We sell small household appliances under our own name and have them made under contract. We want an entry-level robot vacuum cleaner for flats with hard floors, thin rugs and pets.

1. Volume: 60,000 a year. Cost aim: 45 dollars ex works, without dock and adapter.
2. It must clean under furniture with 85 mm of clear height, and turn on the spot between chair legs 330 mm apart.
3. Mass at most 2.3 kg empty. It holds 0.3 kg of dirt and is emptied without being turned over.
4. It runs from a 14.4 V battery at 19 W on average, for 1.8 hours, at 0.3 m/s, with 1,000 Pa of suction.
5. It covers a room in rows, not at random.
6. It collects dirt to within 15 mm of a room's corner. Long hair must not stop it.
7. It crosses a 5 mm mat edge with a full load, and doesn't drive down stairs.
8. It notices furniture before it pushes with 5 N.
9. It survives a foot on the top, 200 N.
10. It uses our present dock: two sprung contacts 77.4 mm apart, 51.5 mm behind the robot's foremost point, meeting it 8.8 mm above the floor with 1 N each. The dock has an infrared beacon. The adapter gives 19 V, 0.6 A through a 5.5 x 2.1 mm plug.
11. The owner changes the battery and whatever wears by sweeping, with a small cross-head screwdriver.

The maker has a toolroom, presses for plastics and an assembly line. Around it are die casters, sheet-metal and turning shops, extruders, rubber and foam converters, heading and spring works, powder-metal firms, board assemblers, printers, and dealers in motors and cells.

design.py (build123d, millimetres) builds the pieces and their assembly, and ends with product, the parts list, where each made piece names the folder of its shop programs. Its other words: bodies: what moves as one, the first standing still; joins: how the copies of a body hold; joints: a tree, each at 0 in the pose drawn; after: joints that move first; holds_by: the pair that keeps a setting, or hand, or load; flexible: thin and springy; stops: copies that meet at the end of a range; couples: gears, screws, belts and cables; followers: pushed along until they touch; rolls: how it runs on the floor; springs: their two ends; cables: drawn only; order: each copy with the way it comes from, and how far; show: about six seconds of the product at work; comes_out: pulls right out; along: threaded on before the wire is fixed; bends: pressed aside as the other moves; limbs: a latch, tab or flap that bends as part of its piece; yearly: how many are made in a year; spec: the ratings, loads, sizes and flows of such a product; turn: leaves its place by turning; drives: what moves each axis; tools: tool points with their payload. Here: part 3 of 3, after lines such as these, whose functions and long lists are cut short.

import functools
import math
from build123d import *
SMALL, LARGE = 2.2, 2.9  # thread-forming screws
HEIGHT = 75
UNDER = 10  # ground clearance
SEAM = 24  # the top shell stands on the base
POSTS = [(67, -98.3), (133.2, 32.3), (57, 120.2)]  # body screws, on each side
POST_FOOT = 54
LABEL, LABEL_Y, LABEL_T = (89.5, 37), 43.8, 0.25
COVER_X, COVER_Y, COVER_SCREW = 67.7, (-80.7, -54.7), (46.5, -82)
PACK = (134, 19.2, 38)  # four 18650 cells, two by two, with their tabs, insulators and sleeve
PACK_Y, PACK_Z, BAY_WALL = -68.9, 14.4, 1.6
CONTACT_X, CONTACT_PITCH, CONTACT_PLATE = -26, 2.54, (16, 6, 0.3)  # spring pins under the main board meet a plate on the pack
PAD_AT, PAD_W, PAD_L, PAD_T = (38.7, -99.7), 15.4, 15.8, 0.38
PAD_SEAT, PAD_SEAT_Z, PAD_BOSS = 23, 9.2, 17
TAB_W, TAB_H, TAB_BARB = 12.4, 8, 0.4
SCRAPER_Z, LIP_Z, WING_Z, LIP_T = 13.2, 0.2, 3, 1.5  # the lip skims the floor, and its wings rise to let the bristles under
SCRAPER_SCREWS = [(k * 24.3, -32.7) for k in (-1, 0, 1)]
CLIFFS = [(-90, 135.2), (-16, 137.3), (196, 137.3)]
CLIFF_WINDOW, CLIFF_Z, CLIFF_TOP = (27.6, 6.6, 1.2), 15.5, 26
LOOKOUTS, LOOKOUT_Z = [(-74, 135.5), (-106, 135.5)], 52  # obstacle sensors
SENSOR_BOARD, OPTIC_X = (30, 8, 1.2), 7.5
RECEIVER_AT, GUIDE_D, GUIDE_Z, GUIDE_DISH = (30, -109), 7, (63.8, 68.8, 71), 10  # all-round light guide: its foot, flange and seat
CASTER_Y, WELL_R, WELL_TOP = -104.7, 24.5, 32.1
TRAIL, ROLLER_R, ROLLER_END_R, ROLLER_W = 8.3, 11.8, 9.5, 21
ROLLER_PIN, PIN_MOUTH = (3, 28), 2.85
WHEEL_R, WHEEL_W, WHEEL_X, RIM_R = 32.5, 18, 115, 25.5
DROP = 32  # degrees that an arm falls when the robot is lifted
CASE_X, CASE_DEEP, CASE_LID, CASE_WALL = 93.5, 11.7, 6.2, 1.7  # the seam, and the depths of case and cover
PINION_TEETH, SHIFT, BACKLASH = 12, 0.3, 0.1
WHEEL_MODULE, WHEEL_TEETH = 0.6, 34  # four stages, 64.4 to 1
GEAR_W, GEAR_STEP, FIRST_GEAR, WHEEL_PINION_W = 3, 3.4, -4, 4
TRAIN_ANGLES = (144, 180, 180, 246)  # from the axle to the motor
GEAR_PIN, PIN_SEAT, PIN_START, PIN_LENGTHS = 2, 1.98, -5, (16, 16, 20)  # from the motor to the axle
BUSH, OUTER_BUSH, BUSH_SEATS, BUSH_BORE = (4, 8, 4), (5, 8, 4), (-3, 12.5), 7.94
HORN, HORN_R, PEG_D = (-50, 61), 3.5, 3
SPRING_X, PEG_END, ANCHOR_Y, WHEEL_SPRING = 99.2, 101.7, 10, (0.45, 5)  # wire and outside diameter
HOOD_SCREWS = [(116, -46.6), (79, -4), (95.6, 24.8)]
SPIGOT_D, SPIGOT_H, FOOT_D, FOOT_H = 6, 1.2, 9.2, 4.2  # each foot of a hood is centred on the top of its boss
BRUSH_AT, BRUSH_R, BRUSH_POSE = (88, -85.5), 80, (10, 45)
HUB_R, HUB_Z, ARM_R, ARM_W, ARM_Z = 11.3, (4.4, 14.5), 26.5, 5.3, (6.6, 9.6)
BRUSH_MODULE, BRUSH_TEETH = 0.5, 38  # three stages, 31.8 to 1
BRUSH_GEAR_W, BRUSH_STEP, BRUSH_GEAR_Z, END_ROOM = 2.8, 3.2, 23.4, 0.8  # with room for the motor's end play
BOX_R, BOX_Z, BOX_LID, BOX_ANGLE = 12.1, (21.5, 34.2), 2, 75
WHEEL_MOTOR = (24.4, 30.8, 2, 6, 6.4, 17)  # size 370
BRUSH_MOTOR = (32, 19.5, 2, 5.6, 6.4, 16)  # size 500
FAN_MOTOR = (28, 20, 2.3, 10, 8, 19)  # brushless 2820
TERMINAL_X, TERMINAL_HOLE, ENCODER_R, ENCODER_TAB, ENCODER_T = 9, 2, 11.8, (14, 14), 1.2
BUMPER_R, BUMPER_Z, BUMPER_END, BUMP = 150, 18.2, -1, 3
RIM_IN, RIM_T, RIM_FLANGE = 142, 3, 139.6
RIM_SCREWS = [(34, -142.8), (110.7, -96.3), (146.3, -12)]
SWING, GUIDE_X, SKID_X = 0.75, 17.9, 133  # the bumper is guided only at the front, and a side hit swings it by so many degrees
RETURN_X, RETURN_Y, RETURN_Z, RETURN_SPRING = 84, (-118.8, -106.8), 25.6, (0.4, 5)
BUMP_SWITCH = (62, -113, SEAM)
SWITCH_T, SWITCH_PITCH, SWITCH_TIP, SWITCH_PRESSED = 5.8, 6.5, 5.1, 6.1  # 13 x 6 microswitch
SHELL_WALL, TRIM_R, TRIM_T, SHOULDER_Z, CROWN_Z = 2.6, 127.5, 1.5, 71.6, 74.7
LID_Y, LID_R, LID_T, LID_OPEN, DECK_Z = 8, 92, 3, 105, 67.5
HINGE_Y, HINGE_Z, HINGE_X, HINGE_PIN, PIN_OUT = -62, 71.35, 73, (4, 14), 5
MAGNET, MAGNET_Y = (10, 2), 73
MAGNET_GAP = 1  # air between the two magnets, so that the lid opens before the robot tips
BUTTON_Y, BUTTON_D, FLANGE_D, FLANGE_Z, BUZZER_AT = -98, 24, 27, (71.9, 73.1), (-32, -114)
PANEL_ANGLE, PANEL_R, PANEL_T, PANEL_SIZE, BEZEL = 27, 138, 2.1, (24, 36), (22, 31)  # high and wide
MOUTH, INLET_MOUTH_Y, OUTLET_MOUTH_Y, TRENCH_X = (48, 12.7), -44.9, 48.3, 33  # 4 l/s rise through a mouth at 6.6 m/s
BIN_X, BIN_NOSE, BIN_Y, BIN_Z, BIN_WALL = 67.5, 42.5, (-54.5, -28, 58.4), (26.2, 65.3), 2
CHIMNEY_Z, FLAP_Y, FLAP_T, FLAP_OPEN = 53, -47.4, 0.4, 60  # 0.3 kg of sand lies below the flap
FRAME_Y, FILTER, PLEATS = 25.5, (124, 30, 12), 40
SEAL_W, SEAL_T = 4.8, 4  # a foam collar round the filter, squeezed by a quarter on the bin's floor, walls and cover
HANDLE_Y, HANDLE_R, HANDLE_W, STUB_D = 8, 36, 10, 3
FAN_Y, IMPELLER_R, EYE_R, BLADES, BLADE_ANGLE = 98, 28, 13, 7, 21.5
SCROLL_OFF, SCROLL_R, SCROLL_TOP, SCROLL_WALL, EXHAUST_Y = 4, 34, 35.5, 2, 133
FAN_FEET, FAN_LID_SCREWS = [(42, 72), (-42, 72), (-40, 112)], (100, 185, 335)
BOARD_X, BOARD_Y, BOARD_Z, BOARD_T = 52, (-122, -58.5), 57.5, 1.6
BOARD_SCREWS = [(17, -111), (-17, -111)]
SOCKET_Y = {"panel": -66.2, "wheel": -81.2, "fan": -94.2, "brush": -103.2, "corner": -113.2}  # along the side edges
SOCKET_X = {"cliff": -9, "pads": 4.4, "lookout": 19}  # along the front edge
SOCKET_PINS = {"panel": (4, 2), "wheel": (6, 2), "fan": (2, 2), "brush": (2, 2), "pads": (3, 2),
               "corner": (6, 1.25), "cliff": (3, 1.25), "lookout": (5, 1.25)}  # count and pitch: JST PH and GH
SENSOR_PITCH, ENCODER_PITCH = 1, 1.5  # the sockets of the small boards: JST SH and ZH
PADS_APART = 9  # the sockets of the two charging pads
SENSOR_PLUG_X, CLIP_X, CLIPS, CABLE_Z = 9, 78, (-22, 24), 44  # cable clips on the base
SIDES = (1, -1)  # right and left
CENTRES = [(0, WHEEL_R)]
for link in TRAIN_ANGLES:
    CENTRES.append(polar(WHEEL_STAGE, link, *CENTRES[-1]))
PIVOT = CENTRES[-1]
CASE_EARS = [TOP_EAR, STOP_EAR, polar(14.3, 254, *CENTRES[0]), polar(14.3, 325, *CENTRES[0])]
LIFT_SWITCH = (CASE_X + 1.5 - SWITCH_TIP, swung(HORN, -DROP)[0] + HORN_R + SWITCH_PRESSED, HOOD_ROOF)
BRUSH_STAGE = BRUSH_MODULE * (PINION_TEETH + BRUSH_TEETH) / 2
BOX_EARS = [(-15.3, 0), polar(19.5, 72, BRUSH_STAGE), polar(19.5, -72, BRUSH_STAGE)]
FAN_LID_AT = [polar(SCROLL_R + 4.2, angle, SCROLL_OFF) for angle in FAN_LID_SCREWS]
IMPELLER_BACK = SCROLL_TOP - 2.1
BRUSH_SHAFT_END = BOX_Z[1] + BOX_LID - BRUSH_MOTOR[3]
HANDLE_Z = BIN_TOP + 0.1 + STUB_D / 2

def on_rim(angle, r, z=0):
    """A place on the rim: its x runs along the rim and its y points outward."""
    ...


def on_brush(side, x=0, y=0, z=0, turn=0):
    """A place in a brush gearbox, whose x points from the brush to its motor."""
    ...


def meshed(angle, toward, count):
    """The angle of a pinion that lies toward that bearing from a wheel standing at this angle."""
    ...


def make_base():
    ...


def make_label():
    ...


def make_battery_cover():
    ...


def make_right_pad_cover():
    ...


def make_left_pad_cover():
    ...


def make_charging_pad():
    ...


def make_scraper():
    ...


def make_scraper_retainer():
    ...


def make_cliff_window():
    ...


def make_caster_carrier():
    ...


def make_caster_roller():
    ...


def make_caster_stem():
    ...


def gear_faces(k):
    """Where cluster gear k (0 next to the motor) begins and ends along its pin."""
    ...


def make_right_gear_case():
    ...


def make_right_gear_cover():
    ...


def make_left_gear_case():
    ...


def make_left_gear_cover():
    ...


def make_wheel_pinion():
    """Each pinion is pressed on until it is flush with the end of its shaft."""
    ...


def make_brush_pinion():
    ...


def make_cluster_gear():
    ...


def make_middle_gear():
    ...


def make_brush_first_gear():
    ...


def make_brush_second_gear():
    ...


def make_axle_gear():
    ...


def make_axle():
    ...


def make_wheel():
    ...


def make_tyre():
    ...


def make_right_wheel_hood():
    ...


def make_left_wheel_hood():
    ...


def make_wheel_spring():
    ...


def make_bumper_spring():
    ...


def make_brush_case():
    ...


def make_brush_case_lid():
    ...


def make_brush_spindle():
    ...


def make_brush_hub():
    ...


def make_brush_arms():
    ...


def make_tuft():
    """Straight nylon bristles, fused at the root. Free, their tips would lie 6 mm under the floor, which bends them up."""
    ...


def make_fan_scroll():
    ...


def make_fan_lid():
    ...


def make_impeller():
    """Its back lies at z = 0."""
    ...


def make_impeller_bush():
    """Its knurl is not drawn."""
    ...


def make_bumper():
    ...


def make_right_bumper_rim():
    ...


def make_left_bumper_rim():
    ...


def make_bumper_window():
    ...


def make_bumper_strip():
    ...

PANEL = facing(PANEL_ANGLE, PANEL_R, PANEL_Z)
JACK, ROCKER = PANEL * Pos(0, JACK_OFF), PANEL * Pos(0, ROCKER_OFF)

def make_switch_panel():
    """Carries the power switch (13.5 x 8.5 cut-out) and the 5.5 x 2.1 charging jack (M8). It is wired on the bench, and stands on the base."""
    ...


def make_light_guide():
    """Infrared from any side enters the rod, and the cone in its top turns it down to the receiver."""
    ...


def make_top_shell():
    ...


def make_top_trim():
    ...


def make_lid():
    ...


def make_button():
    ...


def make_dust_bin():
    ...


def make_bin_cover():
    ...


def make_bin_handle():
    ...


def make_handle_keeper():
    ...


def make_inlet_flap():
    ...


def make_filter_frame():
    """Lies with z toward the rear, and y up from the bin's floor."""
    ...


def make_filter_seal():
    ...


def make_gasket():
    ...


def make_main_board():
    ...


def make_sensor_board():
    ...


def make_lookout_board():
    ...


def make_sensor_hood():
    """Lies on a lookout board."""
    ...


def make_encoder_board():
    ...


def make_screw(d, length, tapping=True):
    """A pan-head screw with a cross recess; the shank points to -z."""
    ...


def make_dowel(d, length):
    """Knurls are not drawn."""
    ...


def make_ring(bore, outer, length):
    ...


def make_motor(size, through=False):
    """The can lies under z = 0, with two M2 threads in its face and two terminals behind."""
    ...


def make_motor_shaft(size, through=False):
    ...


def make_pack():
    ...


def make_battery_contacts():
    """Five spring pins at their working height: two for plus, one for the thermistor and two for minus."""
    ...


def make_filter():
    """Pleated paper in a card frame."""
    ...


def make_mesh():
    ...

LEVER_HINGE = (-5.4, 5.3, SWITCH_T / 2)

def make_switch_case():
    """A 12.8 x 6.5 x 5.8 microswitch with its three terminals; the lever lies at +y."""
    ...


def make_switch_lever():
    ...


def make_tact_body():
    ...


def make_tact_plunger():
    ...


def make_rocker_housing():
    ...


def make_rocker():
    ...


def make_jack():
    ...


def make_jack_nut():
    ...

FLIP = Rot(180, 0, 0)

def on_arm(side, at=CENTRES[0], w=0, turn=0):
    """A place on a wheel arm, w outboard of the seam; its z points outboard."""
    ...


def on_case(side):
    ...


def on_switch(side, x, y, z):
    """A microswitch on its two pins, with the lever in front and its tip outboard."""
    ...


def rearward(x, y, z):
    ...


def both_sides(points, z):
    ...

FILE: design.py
def brush_turns(side):
    """The angles of the spindle, the two clusters and the pinion in a brush gearbox."""
    turns = [BRUSH_POSE[side < 0] - 90 + side * (90 - BOX_ANGLE)]
    for toward in (0, 180, 0):
        turns.append(meshed(turns[-1], toward, BRUSH_TEETH))
    return turns


def on_hub(side, turn=0):
    return on_brush(side, turn=brush_turns(side)[0] + turn)


def brush_cluster_at(side, k):
    """Cluster 1 meshes with the spindle and cluster 2 with the motor; their pinions point down."""
    return on_brush(side, BRUSH_STAGE * (k == 1), 0, BRUSH_GEAR_Z + BRUSH_GEAR_W + k * BRUSH_STEP + (k - 1) * END_ROOM, brush_turns(side)[k]) * FLIP


WHEEL_TURNS = [0]
for link in TRAIN_ANGLES:
    WHEEL_TURNS.append(meshed(WHEEL_TURNS[-1], link, WHEEL_TEETH))


def cluster_at(side, k):
    return on_arm(side, CENTRES[3 - k], gear_faces(k)[0], WHEEL_TURNS[3 - k])


MOTOR_BACK = -CASE_LID - WHEEL_MOTOR[1]
WHEEL_MOTORS = [on_arm(side, PIVOT, -CASE_LID) for side in SIDES]
BRUSH_MOTORS = [on_brush(side, BRUSH_STAGE, 0, BOX_Z[1] + BOX_LID, 90) * FLIP for side in SIDES]
FAN = Pos(0, FAN_Y)
FAN_MOTOR_AT = FAN * Pos(0, 0, SCROLL_TOP + SCROLL_WALL) * FLIP
SWITCHES = [on_switch(side, *at) for at in (BUMP_SWITCH, LIFT_SWITCH) for side in SIDES]
TACT = Pos(0, BUTTON_Y, BOARD_Z + BOARD_T)
ROLLER = Location(Plane((0, CASTER_Y - TRAIL, ROLLER_R), z_dir=(1, 0, 0)))
FRAME = rearward(0, FRAME_Y, BIN_Z[0] + BIN_WALL)
FILTER_AT = FRAME * Pos(0, (BIN_Z[1] - BIN_Z[0] - BIN_WALL - 0.1) / 2)
CLIFF_BOARDS = [on_rim(*at, CLIFF_TOP) * Rot(0, 0, turn) for at, turn in zip(CLIFFS, (0, 0, 180))]
LOOKOUT_BOARDS = [on_rim(*at, LOOKOUT_Z) * Rot(90, 0, turn) for at, turn in zip(LOOKOUTS, (0, 180))]
ENCODERS = [Location(Plane((side * (CASE_X + MOTOR_BACK), *PIVOT), x_dir=(0, -side, 0), z_dir=(-side, 0, 0))) for side in SIDES]

# Each screw's place, in groups by what it holds
SHORT_SCREWS = {"cliff": [at * Pos(0, 0, SENSOR_BOARD[2]) for at in CLIFF_BOARDS],
                "pad": both_sides([PAD_AT], PAD_BOSS + 1.6),
                "fan lid": [FAN * Pos(*at, SCROLL_TOP + SCROLL_WALL) for at in FAN_LID_AT],
                "board": [Pos(*at, BOARD_Z + BOARD_T) for at in BOARD_SCREWS],
                "rim": [at * FLIP for at in both_sides(RIM_SCREWS, BUMPER_Z - RIM_T + 1.7)],
                "scraper": [Pos(*at, UNDER + 1.9) * FLIP for at in SCRAPER_SCREWS]}
LONG_SCREWS = {**{f"case {side}": [on_arm(side, at, 2 - CASE_LID) * FLIP for at in CASE_EARS] for side in SIDES},
               **{f"box {side}": [on_brush(side, *at, BOX_Z[1] + BOX_LID) for at in BOX_EARS] for side in SIDES}}
BODY_SCREWS = {"hood": both_sides(HOOD_SCREWS, PIVOT[1] + FOOT_H),
               "fan": [Pos(*at, SEAM) for at in FAN_FEET],
               "shell": [at * FLIP for at in both_sides(POSTS, POST_FOOT - 2.2)]}
MOTOR_SCREWS = {name: [at * Pos(side * size[5] / 2, 0, wall) for side in SIDES] for name, at, size, wall in (
    *[(f"wheel {side}", at, WHEEL_MOTOR, CASE_WALL) for side, at in zip(SIDES, WHEEL_MOTORS)],
    *[(f"brush {side}", at, BRUSH_MOTOR, BOX_LID) for side, at in zip(SIDES, BRUSH_MOTORS)], ("fan motor", FAN_MOTOR_AT, FAN_MOTOR, SCROLL_WALL))}


def copies(places, piece):
    """One copy of the piece at each place."""
    if isinstance(places, dict):
        places = [at for group in places.values() for at in group]
    return [at * piece for at in places]


if __name__ == "__main__":
    short_screw, long_screw, cluster_gear = make_screw(SMALL, 6.5), make_screw(SMALL, 9.5), make_cluster_gear()
    assembly = Compound(children=[
        Location() * make_base(),  # Base-1
        Pos(0, LABEL_Y, UNDER + 0.1) * make_label(),  # Label-1
        Location() * make_battery_cover(),  # Battery cover-1
        Location() * make_right_pad_cover(),  # Right pad cover-1
        Location() * make_left_pad_cover(),  # Left pad cover-1
        *copies(both_sides([PAD_AT], PAD_SEAT_Z - PAD_T), make_charging_pad()),  # Charging pad
        Location() * make_scraper(),  # Scraper-1
        Location() * make_scraper_retainer(),  # Scraper retainer-1
        *copies([on_rim(*at, CLIFF_Z) for at in CLIFFS], make_cliff_window()),  # Cliff window
        *copies(CLIFF_BOARDS, make_sensor_board()),  # Sensor board
        *copies(LOOKOUT_BOARDS, make_lookout_board()),  # Lookout board
        *copies(LOOKOUT_BOARDS, make_sensor_hood()),  # Sensor hood
        Pos(0, PACK_Y, PACK_Z + PACK[2] / 2) * make_pack(),  # Battery pack-1
        Pos(0, 0, BOARD_Z) * make_main_board(),  # Main board-1
        Pos(CONTACT_X, PACK_Y, BOARD_Z) * make_battery_contacts(),  # Battery contacts-1
        Pos(*RECEIVER_AT) * make_light_guide(),  # Light guide-1
        TACT * make_tact_body(),  # Start switch-1
        TACT * make_tact_plunger(),  # Start plunger-1
        Pos(0, BUTTON_Y) * make_button(),  # Button-1
        Pos(0, CASTER_Y) * make_caster_stem(),  # Caster stem-1
        Pos(0, CASTER_Y) * make_caster_carrier(),  # Caster carrier-1
        ROLLER * make_caster_roller(),  # Caster roller-1
        ROLLER * Pos(0, 0, -ROLLER_PIN[1] / 2) * make_dowel(*ROLLER_PIN),  # Roller pin-1
        on_case(1) * make_right_gear_case(),  # Right gear case-1
        on_case(1) * make_right_gear_cover(),  # Right gear cover-1
        on_case(-1) * make_left_gear_case(),  # Left gear case-1
        on_case(-1) * make_left_gear_cover(),  # Left gear cover-1
        *copies(WHEEL_MOTORS, make_motor(WHEEL_MOTOR, through=True)),  # Wheel motor
        *copies(WHEEL_MOTORS, make_motor_shaft(WHEEL_MOTOR, through=True)),  # Wheel rotor
        *copies([on_arm(side, PIVOT, WHEEL_MOTOR[3] - CASE_LID - WHEEL_PINION_W, WHEEL_TURNS[-1]) for side in SIDES], make_wheel_pinion()),  # Wheel pinion
        *copies([cluster_at(side, k) for side in SIDES for k in (0, 2)], cluster_gear),  # Cluster gear
        *copies([cluster_at(side, 1) for side in SIDES], make_middle_gear()),  # Middle gear
        *copies([on_arm(side, at, PIN_START) for side in SIDES for at in CENTRES[3:1:-1]], make_dowel(GEAR_PIN, PIN_LENGTHS[0])),  # Gear pin
        *copies([on_arm(side, CENTRES[1], PIN_START) for side in SIDES], make_dowel(GEAR_PIN, PIN_LENGTHS[-1])),  # Long gear pin
        *copies([on_arm(side) for side in SIDES], make_axle_gear()),  # Axle gear
        *copies([on_arm(side) for side in SIDES], make_axle()),  # Axle
        *copies([on_arm(side, w=BUSH_SEATS[0]) for side in SIDES], make_ring(*BUSH)),  # Axle bush
        *copies([on_arm(side, w=BUSH_SEATS[1]) for side in SIDES], make_ring(*OUTER_BUSH)),  # Outer axle bush
        *copies([on_arm(side, w=WHEEL_X - CASE_X) for side in SIDES], make_wheel()),  # Wheel
        *copies([on_arm(side, w=WHEEL_X - CASE_X) for side in SIDES], make_tyre()),  # Tyre
        *copies(ENCODERS, make_encoder_board()),  # Encoder board
        *copies([on_arm(side, PIVOT, MOTOR_BACK - 5) for side in SIDES], make_ring(2.04, 6, 3)),  # Encoder magnet
        Location() * make_right_wheel_hood(),  # Right wheel hood-1
        Location() * make_left_wheel_hood(),  # Left wheel hood-1
        *copies([rearward(side * SPRING_X, HORN[0] + PEG_D / 2, HORN[1]) for side in SIDES], make_wheel_spring()),  # Wheel spring
        *copies(SWITCHES, make_switch_case()),  # Microswitch
        *copies(SWITCHES, make_switch_lever()),  # Microswitch lever
        *copies([on_brush(side) for side in SIDES], make_brush_case()),  # Brush case
        *copies([on_brush(side) for side in SIDES], make_brush_case_lid()),  # Brush case lid
        *copies(BRUSH_MOTORS, make_motor(BRUSH_MOTOR)),  # Brush motor
        *copies(BRUSH_MOTORS, make_motor_shaft(BRUSH_MOTOR)),  # Brush rotor
        *copies([on_brush(side, BRUSH_STAGE, 0, BRUSH_SHAFT_END, brush_turns(side)[3]) for side in SIDES], make_brush_pinion()),  # Brush pinion
        *copies([brush_cluster_at(side, 1) for side in SIDES], make_brush_second_gear()),  # Brush second gear
        *copies([brush_cluster_at(side, 2) for side in SIDES], make_brush_first_gear()),  # Brush first gear
        *copies([on_brush(side, z=BOX_Z[1] + 1.3 - 12) for side in SIDES], make_dowel(GEAR_PIN, 12)),  # Spindle pin
        *copies([on_brush(side, BRUSH_STAGE, 0, BOX_Z[0] - 2) for side in SIDES], make_dowel(GEAR_PIN, 10)),  # Brush gear pin
        *copies([on_hub(side) for side in SIDES], make_brush_spindle()),  # Brush spindle
        *copies([on_hub(side) for side in SIDES], make_brush_hub()),  # Brush hub
        *copies([on_hub(side) for side in SIDES], make_brush_arms()),  # Brush arms
        *copies([on_hub(side, 120 * k) for side in SIDES for k in range(3)], make_tuft()),  # Bristle tuft
        FAN * make_fan_scroll(),  # Fan scroll-1
        FAN * make_fan_lid(),  # Fan lid-1
        FAN * Pos(0, 0, IMPELLER_BACK) * make_impeller(),  # Impeller-1
        FAN * Pos(0, 0, IMPELLER_BACK) * make_impeller_bush(),  # Impeller bush-1
        FAN_MOTOR_AT * make_motor(FAN_MOTOR),  # Fan motor-1
        FAN_MOTOR_AT * make_motor_shaft(FAN_MOTOR),  # Fan rotor-1
        Location() * make_bumper(),  # Bumper-1
        Location() * make_right_bumper_rim(),  # Right bumper rim-1
        Location() * make_left_bumper_rim(),  # Left bumper rim-1
        Location() * make_bumper_window(),  # Bumper window-1
        Location() * make_bumper_strip(),  # Bumper strip-1
        *copies([rearward(side * RETURN_X, RETURN_Y[0], RETURN_Z) for side in SIDES], make_bumper_spring()),  # Bumper spring
        Location() * make_top_shell(),  # Top shell-1
        Pos(0, 0, HEIGHT - TRIM_T) * make_top_trim(),  # Top trim-1
        Location() * make_lid(),  # Lid-1
        *copies([Location(Plane((side * (HINGE_X + PIN_OUT), HINGE_Y, HINGE_Z), z_dir=(-side, 0, 0))) for side in SIDES], make_dowel(*HINGE_PIN)),  # Hinge pin
        *copies([Pos(0, MAGNET_Y, z) for z in (DECK_Z - MAGNET[1], DECK_Z + MAGNET_GAP)], make_ring(0, *MAGNET)),  # Lid magnet
        PANEL * make_switch_panel(),  # Switch panel-1
        ROCKER * make_rocker_housing(),  # Power switch-1
        ROCKER * make_rocker(),  # Power rocker-1
        JACK * make_jack(),  # Charging jack-1
        JACK * Pos(0, 0, -PANEL_T - 4) * make_jack_nut(),  # Jack nut-1
        *copies([Pos(0, y, SEAM) for y in (INLET_MOUTH_Y, OUTLET_MOUTH_Y)], make_gasket()),  # Gasket
        Location() * make_dust_bin(),  # Dust bin-1
        Location() * make_bin_cover(),  # Bin cover-1
        Pos(0, HANDLE_Y, HANDLE_Z) * make_bin_handle(),  # Bin handle-1
        Pos(0, HANDLE_Y) * make_handle_keeper(),  # Handle keeper-1
        Pos(0, 0, CHIMNEY_Z) * make_inlet_flap(),  # Inlet flap-1
        FRAME * make_filter_frame(),  # Filter frame-1
        FILTER_AT * Pos(0, 0, 1.6) * make_filter(),  # Filter-1
        FILTER_AT * Pos(0, 0, 1.6 + FILTER[2] - SEAL_T) * make_filter_seal(),  # Filter seal-1
        FILTER_AT * Pos(0, 0, -0.3) * make_mesh(),  # Mesh screen-1
        *copies(SHORT_SCREWS, short_screw),  # Short screw
        *copies(LONG_SCREWS, long_screw),  # Long screw
        *copies(BODY_SCREWS, make_screw(LARGE, 9.5)),  # Body screw
        *copies(MOTOR_SCREWS, make_screw(2, 4, tapping=False)),  # Motor screw
        *copies([at * FLIP for at in both_sides([COVER_SCREW], UNDER + 1.8)], short_screw),  # Cover screw
        *copies([at * FLIP for at in both_sides([BRUSH_AT], HUB_Z[0] + 2)], long_screw),  # Brush screw
    ])


# ---------------------------------------------------------------- product

UP, DOWN, FRONT, REAR = [0, 0, 1], [0, 0, -1], [0, -1, 0], [0, 1, 0]
BLACK, GLOSS, WHITE = "#1b1b1d plastic", "#0c0c0d plastic", "#ece9e0 plastic"
WHEEL_RATIO = (WHEEL_TEETH / PINION_TEETH) ** 4
BRUSH_RATIO = (BRUSH_TEETH / PINION_TEETH) ** 3
WHEEL_RPM, BRUSH_RPM, FAN_RPM = 5700, 4800, 15000  # of the motors, at work


def made(material, finish, *names, **words):
    return {name: {"folder": name.lower().replace(" ", "_"), "material": material, "finish": finish, **words} for name in names}


def unit(title, fixed, moving, finishes, grams, **words):
    """A bought unit that moves: its fixed and its moving part."""
    return {fixed: {"bought": title, "finish": finishes[0], "grams": grams, **words}, moving: {"bought": title, "finish": finishes[1]}}


def face_threads(size):
    return [{"male": False, "d": 2, "pitch": 0.4, "from": [side * size[5] / 2, 0, 0], "to": [side * size[5] / 2, 0, -3.5]} for side in SIDES]


def screws(group):
    """The copies in one group of screws."""
    for name, table in (("Short screw", SHORT_SCREWS), ("Long screw", LONG_SCREWS), ("Body screw", BODY_SCREWS), ("Motor screw", MOTOR_SCREWS)):
        groups = [key for key, places in table.items() for _ in places]
        if group in groups:
            return [f"{name}-{k + 1}" for k, key in enumerate(groups) if key == group]


def xyz(place, *point):
    return [round(v, 3) for v in (place * Pos(*point or (0, 0, 0))).position]


def way(place, *direction):
    return [round(b - a, 4) for a, b in zip(place.position, (place * Pos(*direction)).position)]


def hinge(name, on, at, axis, **words):
    return {"name": name, "type": "hinge", "on": on, "moves": name, "at": at, "axis": axis, **words}


def put(what, source=None, travel=60):
    return {"put": what if isinstance(what, list) else [what], **({"from": source, "travel": travel} if source else {})}


def group(name, *steps):
    return {"group": name, "steps": list(steps)}


def wheel_module(side):
    """One sprung arm with its motor, four spur stages, wheel and lift switch."""
    hand, n = ("right", 1) if side > 0 else ("left", 2)
    arm, wheel, rotor, lever = f"{hand} arm", f"{hand} wheel", f"{hand} wheel rotor", f"{hand} lift lever"
    case, cover, hood = (f"{hand.title()} {name}-1" for name in ("gear case", "gear cover", "wheel hood"))
    gears = [f"Cluster gear-{2 * n - 1}", f"Middle gear-{n}", f"Cluster gear-{2 * n}"]
    shafts = [f"{hand} gear {k + 1}" for k in range(3)]
    pins, bushes = [f"Gear pin-{2 * n - 1}", f"Gear pin-{2 * n}", f"Long gear pin-{n}"], [f"Axle bush-{n}", f"Outer axle bush-{n}"]
    motor, shaft, pinion, magnet, board, axle, axle_gear, rim, tyre, spring = (f"{name}-{n}" for name in (
        "Wheel motor", "Wheel rotor", "Wheel pinion", "Encoder magnet", "Encoder board", "Axle", "Axle gear", "Wheel", "Tyre", "Wheel spring"))
    switch, blade = f"Microswitch-{n + 2}", f"Microswitch lever-{n + 2}"
    train, drivers = [pinion, *gears, axle_gear], [rotor, *shafts, wheel]
    out, inward = [side, 0, 0], [-side, 0, 0]
    return {
        "bodies": {arm: [case, cover, motor, board, *pins, *bushes, *screws(f"case {side}"), *screws(f"wheel {side}")], wheel: [rim, tyre, axle, axle_gear],
                   rotor: [shaft, pinion, magnet], **{name: [gear] for name, gear in zip(shafts, gears)}, lever: [blade]},
        "joins": [*[[pin, case, "press"] for pin in pins], [bushes[0], cover, "press"], [bushes[1], case, "press"], [board, motor, "solder"], [pinion, shaft, "press"],
                  [magnet, shaft, "glue"], [axle_gear, axle, "press"], [rim, axle, "press"], [tyre, rim, "overmould"]],
        "joints": [hinge(arm, "frame", [side * CASE_X, *PIVOT], [-1, 0, 0], range=[0, DROP], lifted=True),
                   *[hinge(name, arm, [side * CASE_X, *at], [1, 0, 0]) for name, at in zip(drivers, CENTRES[::-1])],
                   hinge(lever, "frame", xyz(SWITCHES[n + 1], *LEVER_HINGE), [0, 0, side], range=[0, 10.5])],
        "stops": [*[{"joint": arm, "at": at, "between": [case, hood]} for at in (0, DROP)], {"joint": arm, "at": DROP, "between": [case, "Base-1"]}],
        "couples": [{"follows": drivers[k], "drive": drivers[k + 1], "ratio": -WHEEL_TEETH / PINION_TEETH, "between": train[k:k + 2]} for k in range(3, -1, -1)],
        "followers": [{"joint": lever, "between": [blade, case], "toward": -1}],
        "springs": [{"copy": spring, "from": [arm, [side * SPRING_X, HORN[0] + PEG_D / 2, HORN[1]]], "to": ["frame", [side * SPRING_X, ANCHOR_Y, HORN[1]]]}],
        "drives": [{"joint": wheel, "by": [motor, shaft], "rated": 0.1, "peak": 0.25, "speed": round(6 * WHEEL_RPM / WHEEL_RATIO)}],
        "order": [group(f"{hand} motor", put(cover), put(bushes[0], out, 15), put([motor, shaft], inward, 20), put(screws(f"wheel {side}"), out, 15), put(pinion, out, 15),
                        put(board, inward, 15), put(magnet, inward, 15)),
                  group(f"{hand} axle", put(axle), put(axle_gear, out, 30)),
                  group(f"{hand} tyred wheel", put(rim), {"put": [tyre], "in_place": "poured"}),  # injected over it
                  group(f"{hand} drive", put(case), put(bushes[1], inward, 30), put(pins, inward, 25), put(f"@{hand} axle", inward, 40), *[put(gear, inward, 25) for gear in gears[::-1]],
                        put(f"@{hand} motor", inward, 25), put(screws(f"case {side}"), inward, 20), put(f"@{hand} tyred wheel", out, 30)),
                  put(f"@{hand} drive", UP, 90), put(hood, UP, 70), put(spring, inward, 30), put([switch, blade], UP, 20)]}


def side_brush(side):
    """One side brush with its motor and three spur stages."""
    hand, n = ("right", 1) if side > 0 else ("left", 2)
    brush, second, first, rotor = (f"{hand} brush{name}" for name in ("", " gear 2", " gear 1", " rotor"))
    case, lid, motor, shaft, pinion, first_gear, second_gear, long_pin, short_pin, spindle, hub, arms, screw = (f"{name}-{n}" for name in (
        "Brush case", "Brush case lid", "Brush motor", "Brush rotor", "Brush pinion", "Brush first gear", "Brush second gear", "Spindle pin", "Brush gear pin",
        "Brush spindle", "Brush hub", "Brush arms", "Brush screw"))
    tufts = [f"Bristle tuft-{3 * n - k}" for k in (2, 1, 0)]
    train, drivers = [pinion, first_gear, second_gear, spindle], [rotor, first, second, brush]
    return {
        "bodies": {brush: [spindle, hub, arms, screw, *tufts], second: [second_gear], first: [first_gear], rotor: [shaft, pinion]},
        "joins": [[long_pin, lid, "press"], [short_pin, case, "press"], [pinion, shaft, "press"], [arms, hub, "overmould"], *[[arms, tuft, "overmould"] for tuft in tufts]],
        "joints": [hinge(name, "frame", xyz(on_brush(side), x, 0, BRUSH_GEAR_Z), [0, 0, -side]) for name, x in zip(drivers, (BRUSH_STAGE, 0, BRUSH_STAGE, 0))],
        "couples": [{"follows": drivers[k], "drive": drivers[k + 1], "ratio": -BRUSH_TEETH / PINION_TEETH, "between": train[k:k + 2]} for k in range(2, -1, -1)],
        "drives": [{"joint": brush, "by": [motor, shaft], "rated": 0.03, "peak": 0.08, "speed": round(6 * BRUSH_RPM / BRUSH_RATIO)}],
        "order": [group(f"{hand} brush motor", put(lid), put([motor, shaft], UP, 20), put(screws(f"brush {side}"), DOWN, 15), put(pinion, DOWN, 15), put(long_pin, DOWN, 15)),
                  group(f"{hand} brush drive", put(case), *[put(name, UP, 30) for name in (short_pin, spindle, second_gear, first_gear, f"@{hand} brush motor")]),
                  put(f"@{hand} brush drive", UP, 60), put(screws(f"box {side}"), UP, 40)],
        "last": [group(f"{hand} side brush", put([hub, *tufts]), {"put": [arms], "in_place": "poured"}),  # injected over them
                 put(f"@{hand} side brush", DOWN, 25), put(screw, DOWN, 20)]}


WHEELS, BRUSHES = [wheel_module(side) for side in SIDES], [side_brush(side) for side in SIDES]


def gathered(key, modules=WHEELS + BRUSHES):
    return [entry for module in modules for entry in module.get(key, [])]


def numbered(name, *numbers):
    return [f"{name}-{n}" for n in numbers]


# Rails: VBAT, 14.4 V from the pack through its spring contacts, a 2.5 A fuse and the power switch, 2 A at most. The power switch cuts every drive.
# DOCK, 19 V 0.6 A from the pads or the jack, feeds a MAX1873T charger: 0.48 A, then 16.8 V, with its input limited to 0.55 A.
# +3V3, 0.1 A, comes from a step-down converter that VBAT or DOCK feeds, so that the dock wakes a flat pack.
# Wheel motors (0.32 A at peak torque): a DRV8870 each, limited to 0.33 A, through the wheel loom, which also carries the Hall encoder and the lift switch.
# Brush motors (0.2 A each) and fan (0.85 A): a low-side MOSFET each, with a free-wheel diode, through a twin lead. The 12 V motors are pulsed down from VBAT.
# A shunt under each brush's MOSFET tells the controller of a jam, and it stops that motor.
# Cliff sensors: three cores each to the controller's analogue inputs. Lookouts (obstacle sensor and beacon receiver): five cores each.
# Bumper switches: twin leads in the corner looms. Each charging pad has its own plug, which passes through its slot in the base. No lead goes to the top shell.
# Wheel loom: red and black are the motor's A and B, white +3V3, yellow ground and blue the Hall signal; the lift switch's common shares the ground pin.
# Sensor looms run pin to pin: red is the emitter, white ground, yellow the beacon and blue +3V3. A bumper switch takes pins 4 and 5.
# A corner plug has six ways, the last one empty, so that it can't change places with a lookout's five-way plug.
# A pad's plug has three ways, so that it fits no motor's socket: the left pad takes pin 1 and the right pad pin 3.
# Red is plus: the fan's goes to VBAT, and the jack's centre pin and the right pad to DOCK. The left brush's goes to its MOSFET, so that it turns the other way.
# Each loom ends in a keyed plug, which is not drawn
SOCKET_Z = BOARD_Z + BOARD_T + 2
CORES = ("red", "black", "white", "yellow", "blue")


def pin_offset(n, count, pitch):
    """How far pin n of a socket lies from its middle."""
    return (n - (count + 1) / 2) * pitch


def side_pin(side, socket, n):
    """The y of a pin at a side edge of the main board: pin 1 is the front one on the right, and the rear one on the left."""
    return SOCKET_Y[socket] + side * pin_offset(n, *SOCKET_PINS[socket])


def loom(cores, d, spread, starts, heading, points, ends, arriving, body="frame"):
    """Cores side by side, a spread apart, each from its terminal on that body through points on the frame to its pin of a socket."""
    beside = lambda at, k=0: [round(v + k * step, 2) for v, step in zip(at, spread)]
    return [{"d": d, "finish": f"{colour} plastic",
             "through": [[body, beside(start), list(heading)], *[["frame", beside(at, k - (len(cores) - 1) / 2)] for at in points], ["frame", beside(end), list(arriving)]]}
            for k, (colour, start, end) in enumerate(zip(cores, starts, ends))]


def to_side(side, socket, pins, cores, d, starts, heading, *points, spread=(0, 0, 0), body="frame"):
    """A loom to these pins of a socket on a side edge of the main board; its points are given for the right side."""
    handed = lambda at: (side * at[0], *at[1:])
    ends = [(side * (BOARD_X - 2), side_pin(side, socket, n), SOCKET_Z) for n in pins]
    return loom(cores, d, handed(spread), map(handed, starts), handed(heading), list(map(handed, points)), ends, (-side, 0, 0), body)


def to_front(x, socket, pins, cores, d, starts, heading, *points):
    return loom(cores, d, (1, 0, 0), starts, heading, points, [(x + pin_offset(n, *SOCKET_PINS[socket]), BOARD_Y[0] + 2, SOCKET_Z) for n in pins], REAR)


def sensor_pins(board, count):
    return [xyz(board, SENSOR_PLUG_X + pin_offset(n + 1, count, SENSOR_PITCH), 0, SENSOR_BOARD[2] + 2) for n in range(count)]


def side_looms(side):
    """The leads of one side: wheel, cliff sensor, obstacle sensor, charging pad, lift switch, brush and bumper switch."""
    (lift_x, lift_y, lift_z), (bump_x, bump_y, bump_z), lookout = LIFT_SWITCH, BUMP_SWITCH, LOOKOUT_BOARDS[side < 0]
    pad_x = SOCKET_X["pads"] + side * PADS_APART / 2
    motor_a, motor_b, supply, ground, hall, lift = range(1, 7)[::-side]  # the pins of the wheel's socket
    encoder = [(CASE_X + MOTOR_BACK - 3.2, PIVOT[0] + side * pin_offset(n, 5, ENCODER_PITCH), PIVOT[1] + 12) for n in (1, 5, 4, 3, 2)]  # the same five, on the encoder board
    looms = [*to_side(side, "wheel", (motor_a, motor_b, supply, ground, hall), CORES, 1, encoder, UP, (50.5, -42, 58), (54, -50, 63.6), (58.5, -60, 63.9), (58.5, -72, 63.6), (56, -78, 61.8),
                      spread=(1, -1, 0), body="right arm" if side > 0 else "left arm"),
             *to_side(side, "corner", (1, 2, 3), CORES[:3], 0.8, sensor_pins(CLIFF_BOARDS[1], 3), UP, (126, -48, 38), (119, -55, 49), (110, -65, 61), (95, -86, 64), (79, -102, 64), (66, -107, 63),
                      (58, side_pin(side, "corner", 2) + 0.7, SOCKET_Z + 1), spread=(0.3 * side, 0.9 * side, 0)),
             *to_front(side * SOCKET_X["lookout"], "lookout", range(1, 6), CORES, 0.8, sensor_pins(lookout, 5), way(lookout, 0, 0, 1),
                       *[(side * x, y, z) for x, y, z in ((25.5, -123, 51), (20, -119.5, 50), (14.5, -123, 50.5), (15, -129, 54), (17.5, -128.5, 60))]),
             *to_front(pad_x, "pads", [3 if side > 0 else 1], [CORES[side < 0]], 1.2, [(side * PAD_AT[0], PAD_AT[1] - PAD_L / 2, PAD_SEAT_Z - PAD_T + TAB_H)], UP,
                       (side * 36, -111, 32), (side * 23 + 1, -119, 41), (side * 5 + pad_x, -126, 45), (pad_x + side, -130.5, 53), (pad_x + side, -128, 60))]
    for k, (core, brush_core) in enumerate(zip(CORES[:2], CORES[:2][::side])):
        x, y, z = xyz(BRUSH_MOTORS[0], (2 * k - 1) * TERMINAL_X, 0, -BRUSH_MOTOR[1] - 2.4)
        lift_pin, bump_pin = (lift, ground)[k], 4 + k
        looms += [*to_side(side, "wheel", [lift_pin], [core], 0.8, [(lift_x - 5.08 * k, lift_y + 5, lift_z + SWITCH_T / 2)], REAR, (lift_x - 3 - 4.5 * k, lift_y + 13 - 2 * k, 58.5), (CLIP_X + 1.5 - 1.5 * k, lift_y + 8, 54),
                           (CLIP_X + 0.6 - 1.2 * k, CLIPS[0], CABLE_Z + 3), (77 - k, -45, 53), (76 - k, -70, 59), (74 - k, -82.5 + 2 * k, 60), (64, side_pin(side, "wheel", lift_pin), SOCKET_Z)),
                  *to_side(side, "brush", [1 + k], [brush_core], 1, [(x, y, z)], UP, (x - 2.5, y - 4.5, 61), (80, -96 + 2 * k, 60), (72, -104.5 + k, 60), (62, -104.5 + k, SOCKET_Z)),
                  *to_side(side, "corner", [bump_pin], [core], 0.8, [(bump_x - 5.08 * k, bump_y + 5, bump_z + SWITCH_T / 2)], REAR, (60.5 - 4 * k, -104.5, 31), (59.5 - 2 * k, -106, 43),
                           (60, side_pin(side, "corner", bump_pin) + 1.5, 53), (57, side_pin(side, "corner", bump_pin), 60))]
    return looms

def rear_leads():
    """The leads of the fan, the power switch and the charging jack, through the clips beside the bin well."""
    clipped = lambda k, z: [(CLIP_X + 0.7 - 1.4 * k, y, z) for y in CLIPS[::-1]]
    leads = []
    for k, core in enumerate((CORES[1:2], CORES[:1])):
        terminal = ((1 - 2 * k) * TERMINAL_X, FAN_Y, SCROLL_TOP + SCROLL_WALL + FAN_MOTOR[1] + 1.8)
        leads += [*to_side(-1, "fan", [2 - k], core, 1.2, [terminal], (0.6, -0.8, 0), (22, 88 - 3 * k, 58), (62, 74 - 2 * k, 57), (79 - k, 54, 48), *clipped(k, CABLE_Z),
                           (79.5 - 1.3 * k, -48, 51), (78.5 - 1.3 * k, -75, 59.5), (73, -88 + k, 60), (62, -92 + k, SOCKET_Z)),
                  *to_side(1, "panel", [3 + k], core, 1.2, [xyz(ROCKER, 5 * k, 0, -16.5)], way(ROCKER, 0, 0, -1), (98, 42 + k, 40), (83 - k, 35, 42.5), *clipped(k, CABLE_Z - 1.5), (70, -40 + k, 46), (58.5 - 1.3 * k, -51, 52), (56.5 - 1.3 * k, -59, 59)),
                  *to_side(1, "panel", [1 + k], core, 1.2, [xyz(JACK, 2 - 4 * k, 0, -13)], way(JACK, 0, 0, -1), (95, 55 + k, 40), (81.5 - k, 40, 45), *clipped(k, CABLE_Z), (71, -42 + k, 48), (60.5 - 1.3 * k, -53, 52.5), (59.5 - 1.3 * k, -62, 59))]
    return leads


CABLES = [*side_looms(1), *side_looms(-1), *rear_leads(),
          *to_front(SOCKET_X["cliff"], "cliff", (1, 2, 3), CORES[:3], 0.8, sensor_pins(CLIFF_BOARDS[0], 3), UP, (-9, -134, 45), (-9, -131, 56), (-9, -126.5, 60.5))]

product = {
    "name": "Robot vacuum cleaner",
    "yearly": 60000,
    "pieces": {
        **made("ABS", BLACK, "Base", "Battery cover", "Right pad cover", "Left pad cover", "Scraper retainer", "Top shell", "Bumper", "Right bumper rim", "Left bumper rim",
               "Right wheel hood", "Left wheel hood", "Wheel", "Brush hub", "Fan scroll", "Fan lid", "Impeller", "Filter frame", "Switch panel", "Sensor hood"),
        **made("ABS", "clear", "Dust bin", "Bin cover", "Handle keeper", "Button"),
        **made("acetal (POM)", GLOSS, "Right gear case", "Left gear case", "Right gear cover", "Left gear cover", "Caster carrier", "Brush case", "Brush case lid", "Bin handle"),
        **made("acetal (POM)", WHITE, "Cluster gear", "Brush second gear", "Brush pinion"),
        **made("PA6", WHITE, "Middle gear", "Axle gear", "Brush first gear", "Brush spindle"),
        **made("PA6", BLACK, "Caster roller"),
        **made("PC", "#16121a plastic", "Cliff window", "Bumper window", "Light guide"),  # a dark grade that passes infrared
        **made("PC", GLOSS, "Top trim", "Lid"),
        **made("PET", "#14161f plastic", "Label"),
        **made("TPE", "#5c5c5e rubber", "Tyre"),
        **made("TPE", "black rubber", "Brush arms", "Bumper strip"),
        **made("rubber", "black rubber", "Scraper", "Inlet flap"),
        **made("foam", "black foam", "Gasket", "Filter seal"),
        **made("sintered steel", "steel", "Wheel pinion"),
        **made("cold-heading steel C10C", "zinc steel", "Axle", "Caster stem"),
        **made("brass C260", "nickel", "Charging pad"),
        **made("spring steel", "steel", "Wheel spring", "Bumper spring"),
        **made("FR4", "green", "Main board", "Sensor board", "Lookout board", "Encoder board"),
        **unit("DC motor 370, 12 V 3 W, 6000 rpm, knurled shaft at both ends", "Wheel motor", "Wheel rotor", ("steel", "steel"), 55, threads=face_threads(WHEEL_MOTOR)),
        **unit("DC motor 500, 12 V 1 W, 5000 rpm, knurled shaft", "Brush motor", "Brush rotor", ("steel", "steel"), 45, threads=face_threads(BRUSH_MOTOR)),
        **unit("brushless motor 2820 with driver, 14.4 V 12 W, 15000 rpm, knurled shaft", "Fan motor", "Fan rotor", ("steel", "steel"), 50, threads=face_threads(FAN_MOTOR)),
        **unit("lever microswitch 12.8 x 6.5 x 5.8, 3 A", "Microswitch", "Microswitch lever", ("black plastic", "steel"), 0.6),
        **unit("tactile switch 6 x 6 x 5, surface mount, 1.6 N", "Start switch", "Start plunger", ("steel", "black plastic"), 0.25),
        **unit("rectangular rocker switch 15 x 10.5, cut-out 13.5 x 8.5, 1-pole, 3 A", "Power switch", "Power rocker", ("black plastic", "black plastic"), 1.6),
        "Battery pack": {"bought": "lithium-ion pack 14.4 V 2400 mAh, 4 x 18650, with protection board, thermistor and contact plate", "finish": "blue plastic", "grams": 200},
        "Battery contacts": {"bought": "spring-pin battery connector, 5 pins at 2.54, 2 A and 0.6 N a pin, 1.4 stroke", "finish": "gold", "grams": 0.5},
        "Impeller bush": {"bought": "knurled blind brass insert 5 x 7.2, bore 2.28", "material": "brass C360", "finish": "brass", "grams": 1},
        "Bristle tuft": {"bought": "tuft of nylon bristles 0.2 x 60", "material": "PA6", "finish": BLACK, "grams": 0.4, "flexible": True},
        "Filter": {"bought": "pleated HEPA paper filter 124 x 30 x 12, 40 pleats", "material": "card", "finish": "white paper", "grams": 6},
        "Mesh screen": {"bought": "nylon filter mesh 126 x 32", "material": "fabric", "finish": "white fabric", "grams": 0.4},
        "Axle bush": {"bought": "sintered bronze bush 4 x 8 x 4", "material": "sintered bronze", "finish": "bronze", "grams": 1},
        "Outer axle bush": {"bought": "sintered bronze bush 5 x 8 x 4", "material": "sintered bronze", "finish": "bronze", "grams": 0.8},
        "Encoder magnet": {"bought": "ring magnet 6 x 2 x 3, magnetised across", "finish": "nickel", "grams": 0.6},
        "Lid magnet": {"bought": "MAGNET 10x2"},
        "Charging jack": {"bought": "JACK 5.5x2.1"},
        "Jack nut": {"bought": "ISO4035 M8x1"},
        "Roller pin": {"bought": "ISO2338 3x28"},
        "Hinge pin": {"bought": "steel pin 4 x 14, knurled at one end", "finish": "steel", "grams": 1.4},
        "Gear pin": {"bought": "steel pin 2 x 16, knurled for 3 mm at one end", "finish": "steel", "grams": 0.4},
        "Long gear pin": {"bought": "steel pin 2 x 20, knurled for 3 mm at one end", "finish": "steel", "grams": 0.5},
        "Spindle pin": {"bought": "steel pin 2 x 12, knurled for 1.5 mm at one end", "finish": "steel", "grams": 0.3},
        "Brush gear pin": {"bought": "steel pin 2 x 10, knurled for 3 mm at one end", "finish": "steel", "grams": 0.25},
        "Short screw": {"bought": "TAPPING 2.2x6.5", "finish": "blackened steel"},
        "Long screw": {"bought": "TAPPING 2.2x9.5", "finish": "blackened steel"},
        "Body screw": {"bought": "TAPPING 2.9x9.5", "finish": "blackened steel"},
        "Motor screw": {"bought": "ISO7045 M2x4"},  # each has a locking patch on its thread
        "Cover screw": {"bought": "TAPPING 2.2x6.5", "finish": "nickel"},
        "Brush screw": {"bought": "TAPPING 2.2x9.5", "finish": "nickel"}},
    "bodies": {
        "frame": ["Base-1"],
        **{name: pieces for module in WHEELS + BRUSHES for name, pieces in module["bodies"].items()},
        "caster": ["Caster carrier-1", "Roller pin-1"],
        "roller": ["Caster roller-1"],
        "fan": ["Fan rotor-1", "Impeller-1", "Impeller bush-1"],
        "bumper": ["Bumper-1", "Right bumper rim-1", "Left bumper rim-1", "Bumper window-1", "Bumper strip-1", *screws("rim")],
        "right bump lever": ["Microswitch lever-1"],
        "left bump lever": ["Microswitch lever-2"],
        "lid": ["Lid-1", "Lid magnet-2", "Hinge pin-1", "Hinge pin-2"],
        "bin": ["Dust bin-1", "Bin cover-1", "Handle keeper-1", "Inlet flap-1", "Filter frame-1", "Filter-1", "Filter seal-1", "Mesh screen-1"],
        "handle": ["Bin handle-1"],
        "button": ["Button-1", "Start plunger-1"],
        "power": ["Power rocker-1"]},
    "joins": [
        *gathered("joins"),
        *[[window, "Base-1", "glue"] for window in numbered("Cliff window", 1, 2, 3)],
        ["Label-1", "Base-1", "glue"], ["Charging pad-1", "Right pad cover-1", "snap"], ["Charging pad-2", "Left pad cover-1", "snap"],
        ["Caster stem-1", "Base-1", "snap"],  # it pulls out for cleaning, and may turn in its socket
        ["Roller pin-1", "Caster carrier-1", "snap"], ["Impeller bush-1", "Fan rotor-1", "press"], ["Impeller-1", "Impeller bush-1", "overmould"],
        ["Battery contacts-1", "Main board-1", "solder"], ["Light guide-1", "Top shell-1", "glue"], ["Filter seal-1", "Filter-1", "glue"],
        ["Start switch-1", "Main board-1", "solder"], ["Button-1", "Start plunger-1", "press"], ["Power switch-1", "Switch panel-1", "snap"],
        ["Bumper window-1", "Bumper-1", "glue"], ["Bumper strip-1", "Bumper-1", "glue"], ["Top trim-1", "Top shell-1", "glue"],
        ["Lid magnet-1", "Top shell-1", "glue"], ["Lid magnet-2", "Lid-1", "glue"], ["Gasket-1", "Base-1", "glue"], ["Gasket-2", "Fan scroll-1", "glue"],
        ["Bin cover-1", "Dust bin-1", "snap"],  # its hooks are freed for emptying
        ["Handle keeper-1", "Bin cover-1", "weld"], ["Inlet flap-1", "Dust bin-1", "glue"], ["Mesh screen-1", "Filter frame-1", "glue"],
        *[[pin, "Lid-1", "press"] for pin in numbered("Hinge pin", 1, 2)],
        ["Filter-1", "Filter frame-1", "press"]],  # its card edge is a light push fit, and its seat holds it
    "joints": [
        *gathered("joints"),
        hinge("caster", "frame", [0, CASTER_Y, WELL_TOP], UP),
        hinge("roller", "caster", xyz(ROLLER), [1, 0, 0]),
        hinge("fan", "frame", [0, FAN_Y, SCROLL_TOP], UP),
        # Hit on one side, the bumper swings about its guide and its far hook: the near switch's finger moves 2.7 mm and the other 1, short of its lever
        {"name": "bumper", "type": "turn-slide", "on": "frame", "moves": "bumper", "at": [0, -CLIFFS[0][1], RETURN_Z], "axis": REAR, "about": UP,
         "range": {"slide": [0, BUMP], "turn": [-SWING, SWING]}, "after": {"bumper.slide": 1.85}},
        *[hinge(f"{hand} bump lever", "frame", xyz(at, *LEVER_HINGE), [0, 0, side], range=[0, 10.5]) for hand, side, at in zip(("right", "left"), SIDES, SWITCHES)],
        hinge("lid", "frame", [0, HINGE_Y, HINGE_Z], [1, 0, 0], range=[0, LID_OPEN]),
        {"name": "bin", "type": "slide", "on": "frame", "moves": "bin", "at": [0, 0, BIN_Z[0]], "axis": UP, "range": [0, 55], "comes_out": True, "holds_by": "hand", "after": {"lid": LID_OPEN}},
        hinge("handle", "bin", [0, HANDLE_Y, HANDLE_Z], [-1, 0, 0], range=[0, 180], after={"lid": LID_OPEN}),
        {"name": "button", "type": "slide", "on": "frame", "moves": "button", "at": xyz(TACT), "axis": DOWN, "range": [0, 0.25]},
        hinge("power", "frame", xyz(ROCKER, 0, 0, 0.75), way(ROCKER, 0, 1, 0), range=[0, 22])],
    "stops": [
        *gathered("stops"),
        {"joint": "bumper.slide", "at": 0, "between": ["Right bumper rim-1", "Base-1"]}, {"joint": "bumper.slide", "at": BUMP, "between": ["Bumper-1", "Base-1"]},
        {"joint": "lid", "at": 0, "between": ["Lid-1", "Top shell-1"]}, {"joint": "lid", "at": LID_OPEN, "between": ["Lid-1", "Top shell-1"]},
        {"joint": "bin", "at": 0, "between": ["Dust bin-1", "Top shell-1"]}, *[{"joint": "handle", "at": at, "between": ["Bin handle-1", "Bin cover-1"]} for at in (0, 180)]],
    "couples": gathered("couples"),
    "followers": [*gathered("followers"), *[{"joint": f"{hand} bump lever", "between": [f"Microswitch lever-{n}", "Bumper-1"], "toward": -1} for n, hand in ((1, "right"), (2, "left"))]],
    "springs": [*gathered("springs"), *[{"copy": f"Bumper spring-{n}", "from": ["bumper", [side * RETURN_X, RETURN_Y[0], RETURN_Z]], "to": ["frame", [side * RETURN_X, RETURN_Y[1], RETURN_Z]]}
                                        for n, side in enumerate(SIDES, 1)]],
    "drives": [*gathered("drives"), {"joint": "fan", "by": ["Fan motor-1", "Fan rotor-1"], "rated": 0.006, "peak": 0.012, "speed": 6 * FAN_RPM}],
    "tools": [{"on": "Dust bin-1", "at": [0, 0, BIN_Z[0] + BIN_WALL], "payload_kg": 0.3}],
    "rolls": {"along": FRONT, "wheels": [["right wheel", "Tyre-1"], ["left wheel", "Tyre-2"], ["roller", "Caster roller-1"]]},
    "limbs": [{"name": "flap", "of": "Inlet flap-1", "box": [[-40, FLAP_Y - 1, -1], [40, -30, 2]], "at": [0, FLAP_Y - 1, CHIMNEY_Z + FLAP_T], "axis": [1, 0, 0], "range": [0, FLAP_OPEN]}],
    "bends": [[tuft, "Scraper-1"] for tuft in numbered("Bristle tuft", *range(1, 7))],
    "cables": CABLES,
    "order": [
        put("Base-1"), put(numbered("Cliff window", 1, 2, 3), DOWN, 20), put(numbered("Sensor board", 1, 2, 3), UP, 45), put(screws("cliff"), UP, 45),
        *[step for n, at in enumerate(LOOKOUT_BOARDS, 1)
          for step in (group(f"lookout {n}", put(f"Lookout board-{n}"), put(f"Sensor hood-{n}", way(at, 0, 0, -1), 10)), put(f"@lookout {n}", UP, 20))],
        *[step for n, hand in ((1, "Right"), (2, "Left")) for step in (group(f"pad {n}", put(f"{hand} pad cover-1"), put(f"Charging pad-{n}", DOWN, 15)), put(f"@pad {n}", DOWN, 20))],
        put(screws("pad"), UP, 50),
        *gathered("order", WHEELS), put(screws("hood"), UP, 50), *gathered("order", BRUSHES),
        put("Fan scroll-1", UP, 50), put(screws("fan"), UP, 50),
        group("impeller", put("Impeller bush-1"), put("Impeller-1", DOWN, 15)),  # injected over it
        group("fan", put("Fan lid-1"), put(["Fan motor-1", "Fan rotor-1"], UP, 20), put(screws("fan motor"), DOWN, 15), put("@impeller", DOWN, 20)),
        put("@fan", UP, 50), put(screws("fan lid"), UP, 40), put(numbered("Gasket", 1, 2), UP, 50),
        *[put([f"Microswitch-{n}", f"Microswitch lever-{n}"], UP, 50) for n in (1, 2)],
        group("board", put("Main board-1"), put("Battery contacts-1", DOWN, 15), put(["Start switch-1", "Start plunger-1"], UP, 15)), put("@board", UP, 30), put(screws("board"), UP, 20),
        group("panel", put("Switch panel-1"), put(["Power switch-1", "Power rocker-1"], way(ROCKER, 0, 0, 1), 28), put("Charging jack-1", way(JACK, 0, 0, 1), 25),
              put("Jack nut-1", way(JACK, 0, 0, -1), 14)), put("@panel", UP, 40),
        group("shell", put("Top shell-1"), put("Light guide-1", DOWN, 20), put("Lid magnet-1", UP, 15)),
        put("@shell", UP, 70), put(screws("shell"), DOWN, 40), put("Button-1", UP, 20),
        group("filter", put("Filter frame-1"), put("Mesh screen-1", FRONT, 10), put("Filter-1", REAR, 20), put("Filter seal-1", REAR, 15)),
        group("bin cover", put("Bin cover-1"), put("Bin handle-1", UP, 15), put("Handle keeper-1", UP, 15)),
        group("bin", put("Dust bin-1"), put("Inlet flap-1", UP, 30), put("@filter", UP, 50), put("@bin cover", UP, 25)), put("@bin", UP, 60),
        group("lid", put("Lid-1"), put("Lid magnet-2", DOWN, 10), put("Hinge pin-1", [1, 0, 0], 12), put("Hinge pin-2", [-1, 0, 0], 12)),
        put("@lid", UP, 20), put("Top trim-1", UP, 15),
        put(numbered("Bumper spring", 1, 2), FRONT, 50),
        group("bumper", put("Bumper-1"), put("Bumper window-1", REAR, 30), put("Bumper strip-1", FRONT, 30)), put("@bumper", FRONT, 160),
        put(["Right bumper rim-1", "Left bumper rim-1"], DOWN, 25), put(screws("rim"), DOWN, 20),
        put("Battery pack-1", DOWN, 55),
        {"put": ["Battery cover-1"], "turn": {"at": [0, COVER_Y[1], UNDER], "axis": [1, 0, 0], "angle": 20}, "path": [[0, -2.4, -0.4], [0, 0, -20]]}, put(numbered("Cover screw", 1, 2), DOWN, 20),
        put("Scraper-1", DOWN, 20), put("Scraper retainer-1", DOWN, 20), put(screws("scraper"), DOWN, 20),
        group("roller", put("Caster roller-1"), put("Roller pin-1", [1, 0, 0], 30)),
        group("caster", put("Caster carrier-1"), put("Caster stem-1", DOWN, 45), put("@roller", DOWN, 30)), put("@caster", DOWN, 50),
        *gathered("last", BRUSHES), put("Label-1", DOWN, 15)],
    "show": [
        {"move": {"button": 0.25}, "seconds": 0.3},
        {"move": {"button": 0, "flap": FLAP_OPEN, "roll": 50, "caster": 180, "right brush": 240, "left brush": 240, "fan": 900}, "seconds": 0.6, "steady": True},
        {"move": {"roll": 260, "right brush": 720, "left brush": 720, "fan": 3600}, "seconds": 1.4, "steady": True},
        {"move": {"bumper.slide": BUMP, "roll": 263, "right brush": 810, "left brush": 810, "fan": 4000}, "seconds": 0.3, "steady": True},
        {"move": {"bumper.slide": 0, "roll": 120, "caster": 360, "right brush": 1320, "left brush": 1320, "fan": 6000}, "seconds": 1.4, "steady": True},
        {"move": {"flap": 0, "lid": LID_OPEN}, "seconds": 0.8},
        {"move": {"handle": 90}, "seconds": 0.4},
        {"move": {"bin": 55}, "seconds": 0.8},
        {"move": {"right arm": DROP, "left arm": DROP}, "seconds": 0.6}],
    "spec": {"size": [2 * BUMPER_R, None, HEIGHT], "grams": 2050, "volts": 14.4, "watts": 19, "run_hours": 1.8,
             "flows": [{"of": "air", "bar": 0.01, "in": [0, INLET_MOUTH_Y - 3, SCRAPER_Z + 4], "out": [SCROLL_OFF + 22, EXHAUST_Y - 3, SEAM + 6], "open": {"flap": FLAP_OPEN}}]}}
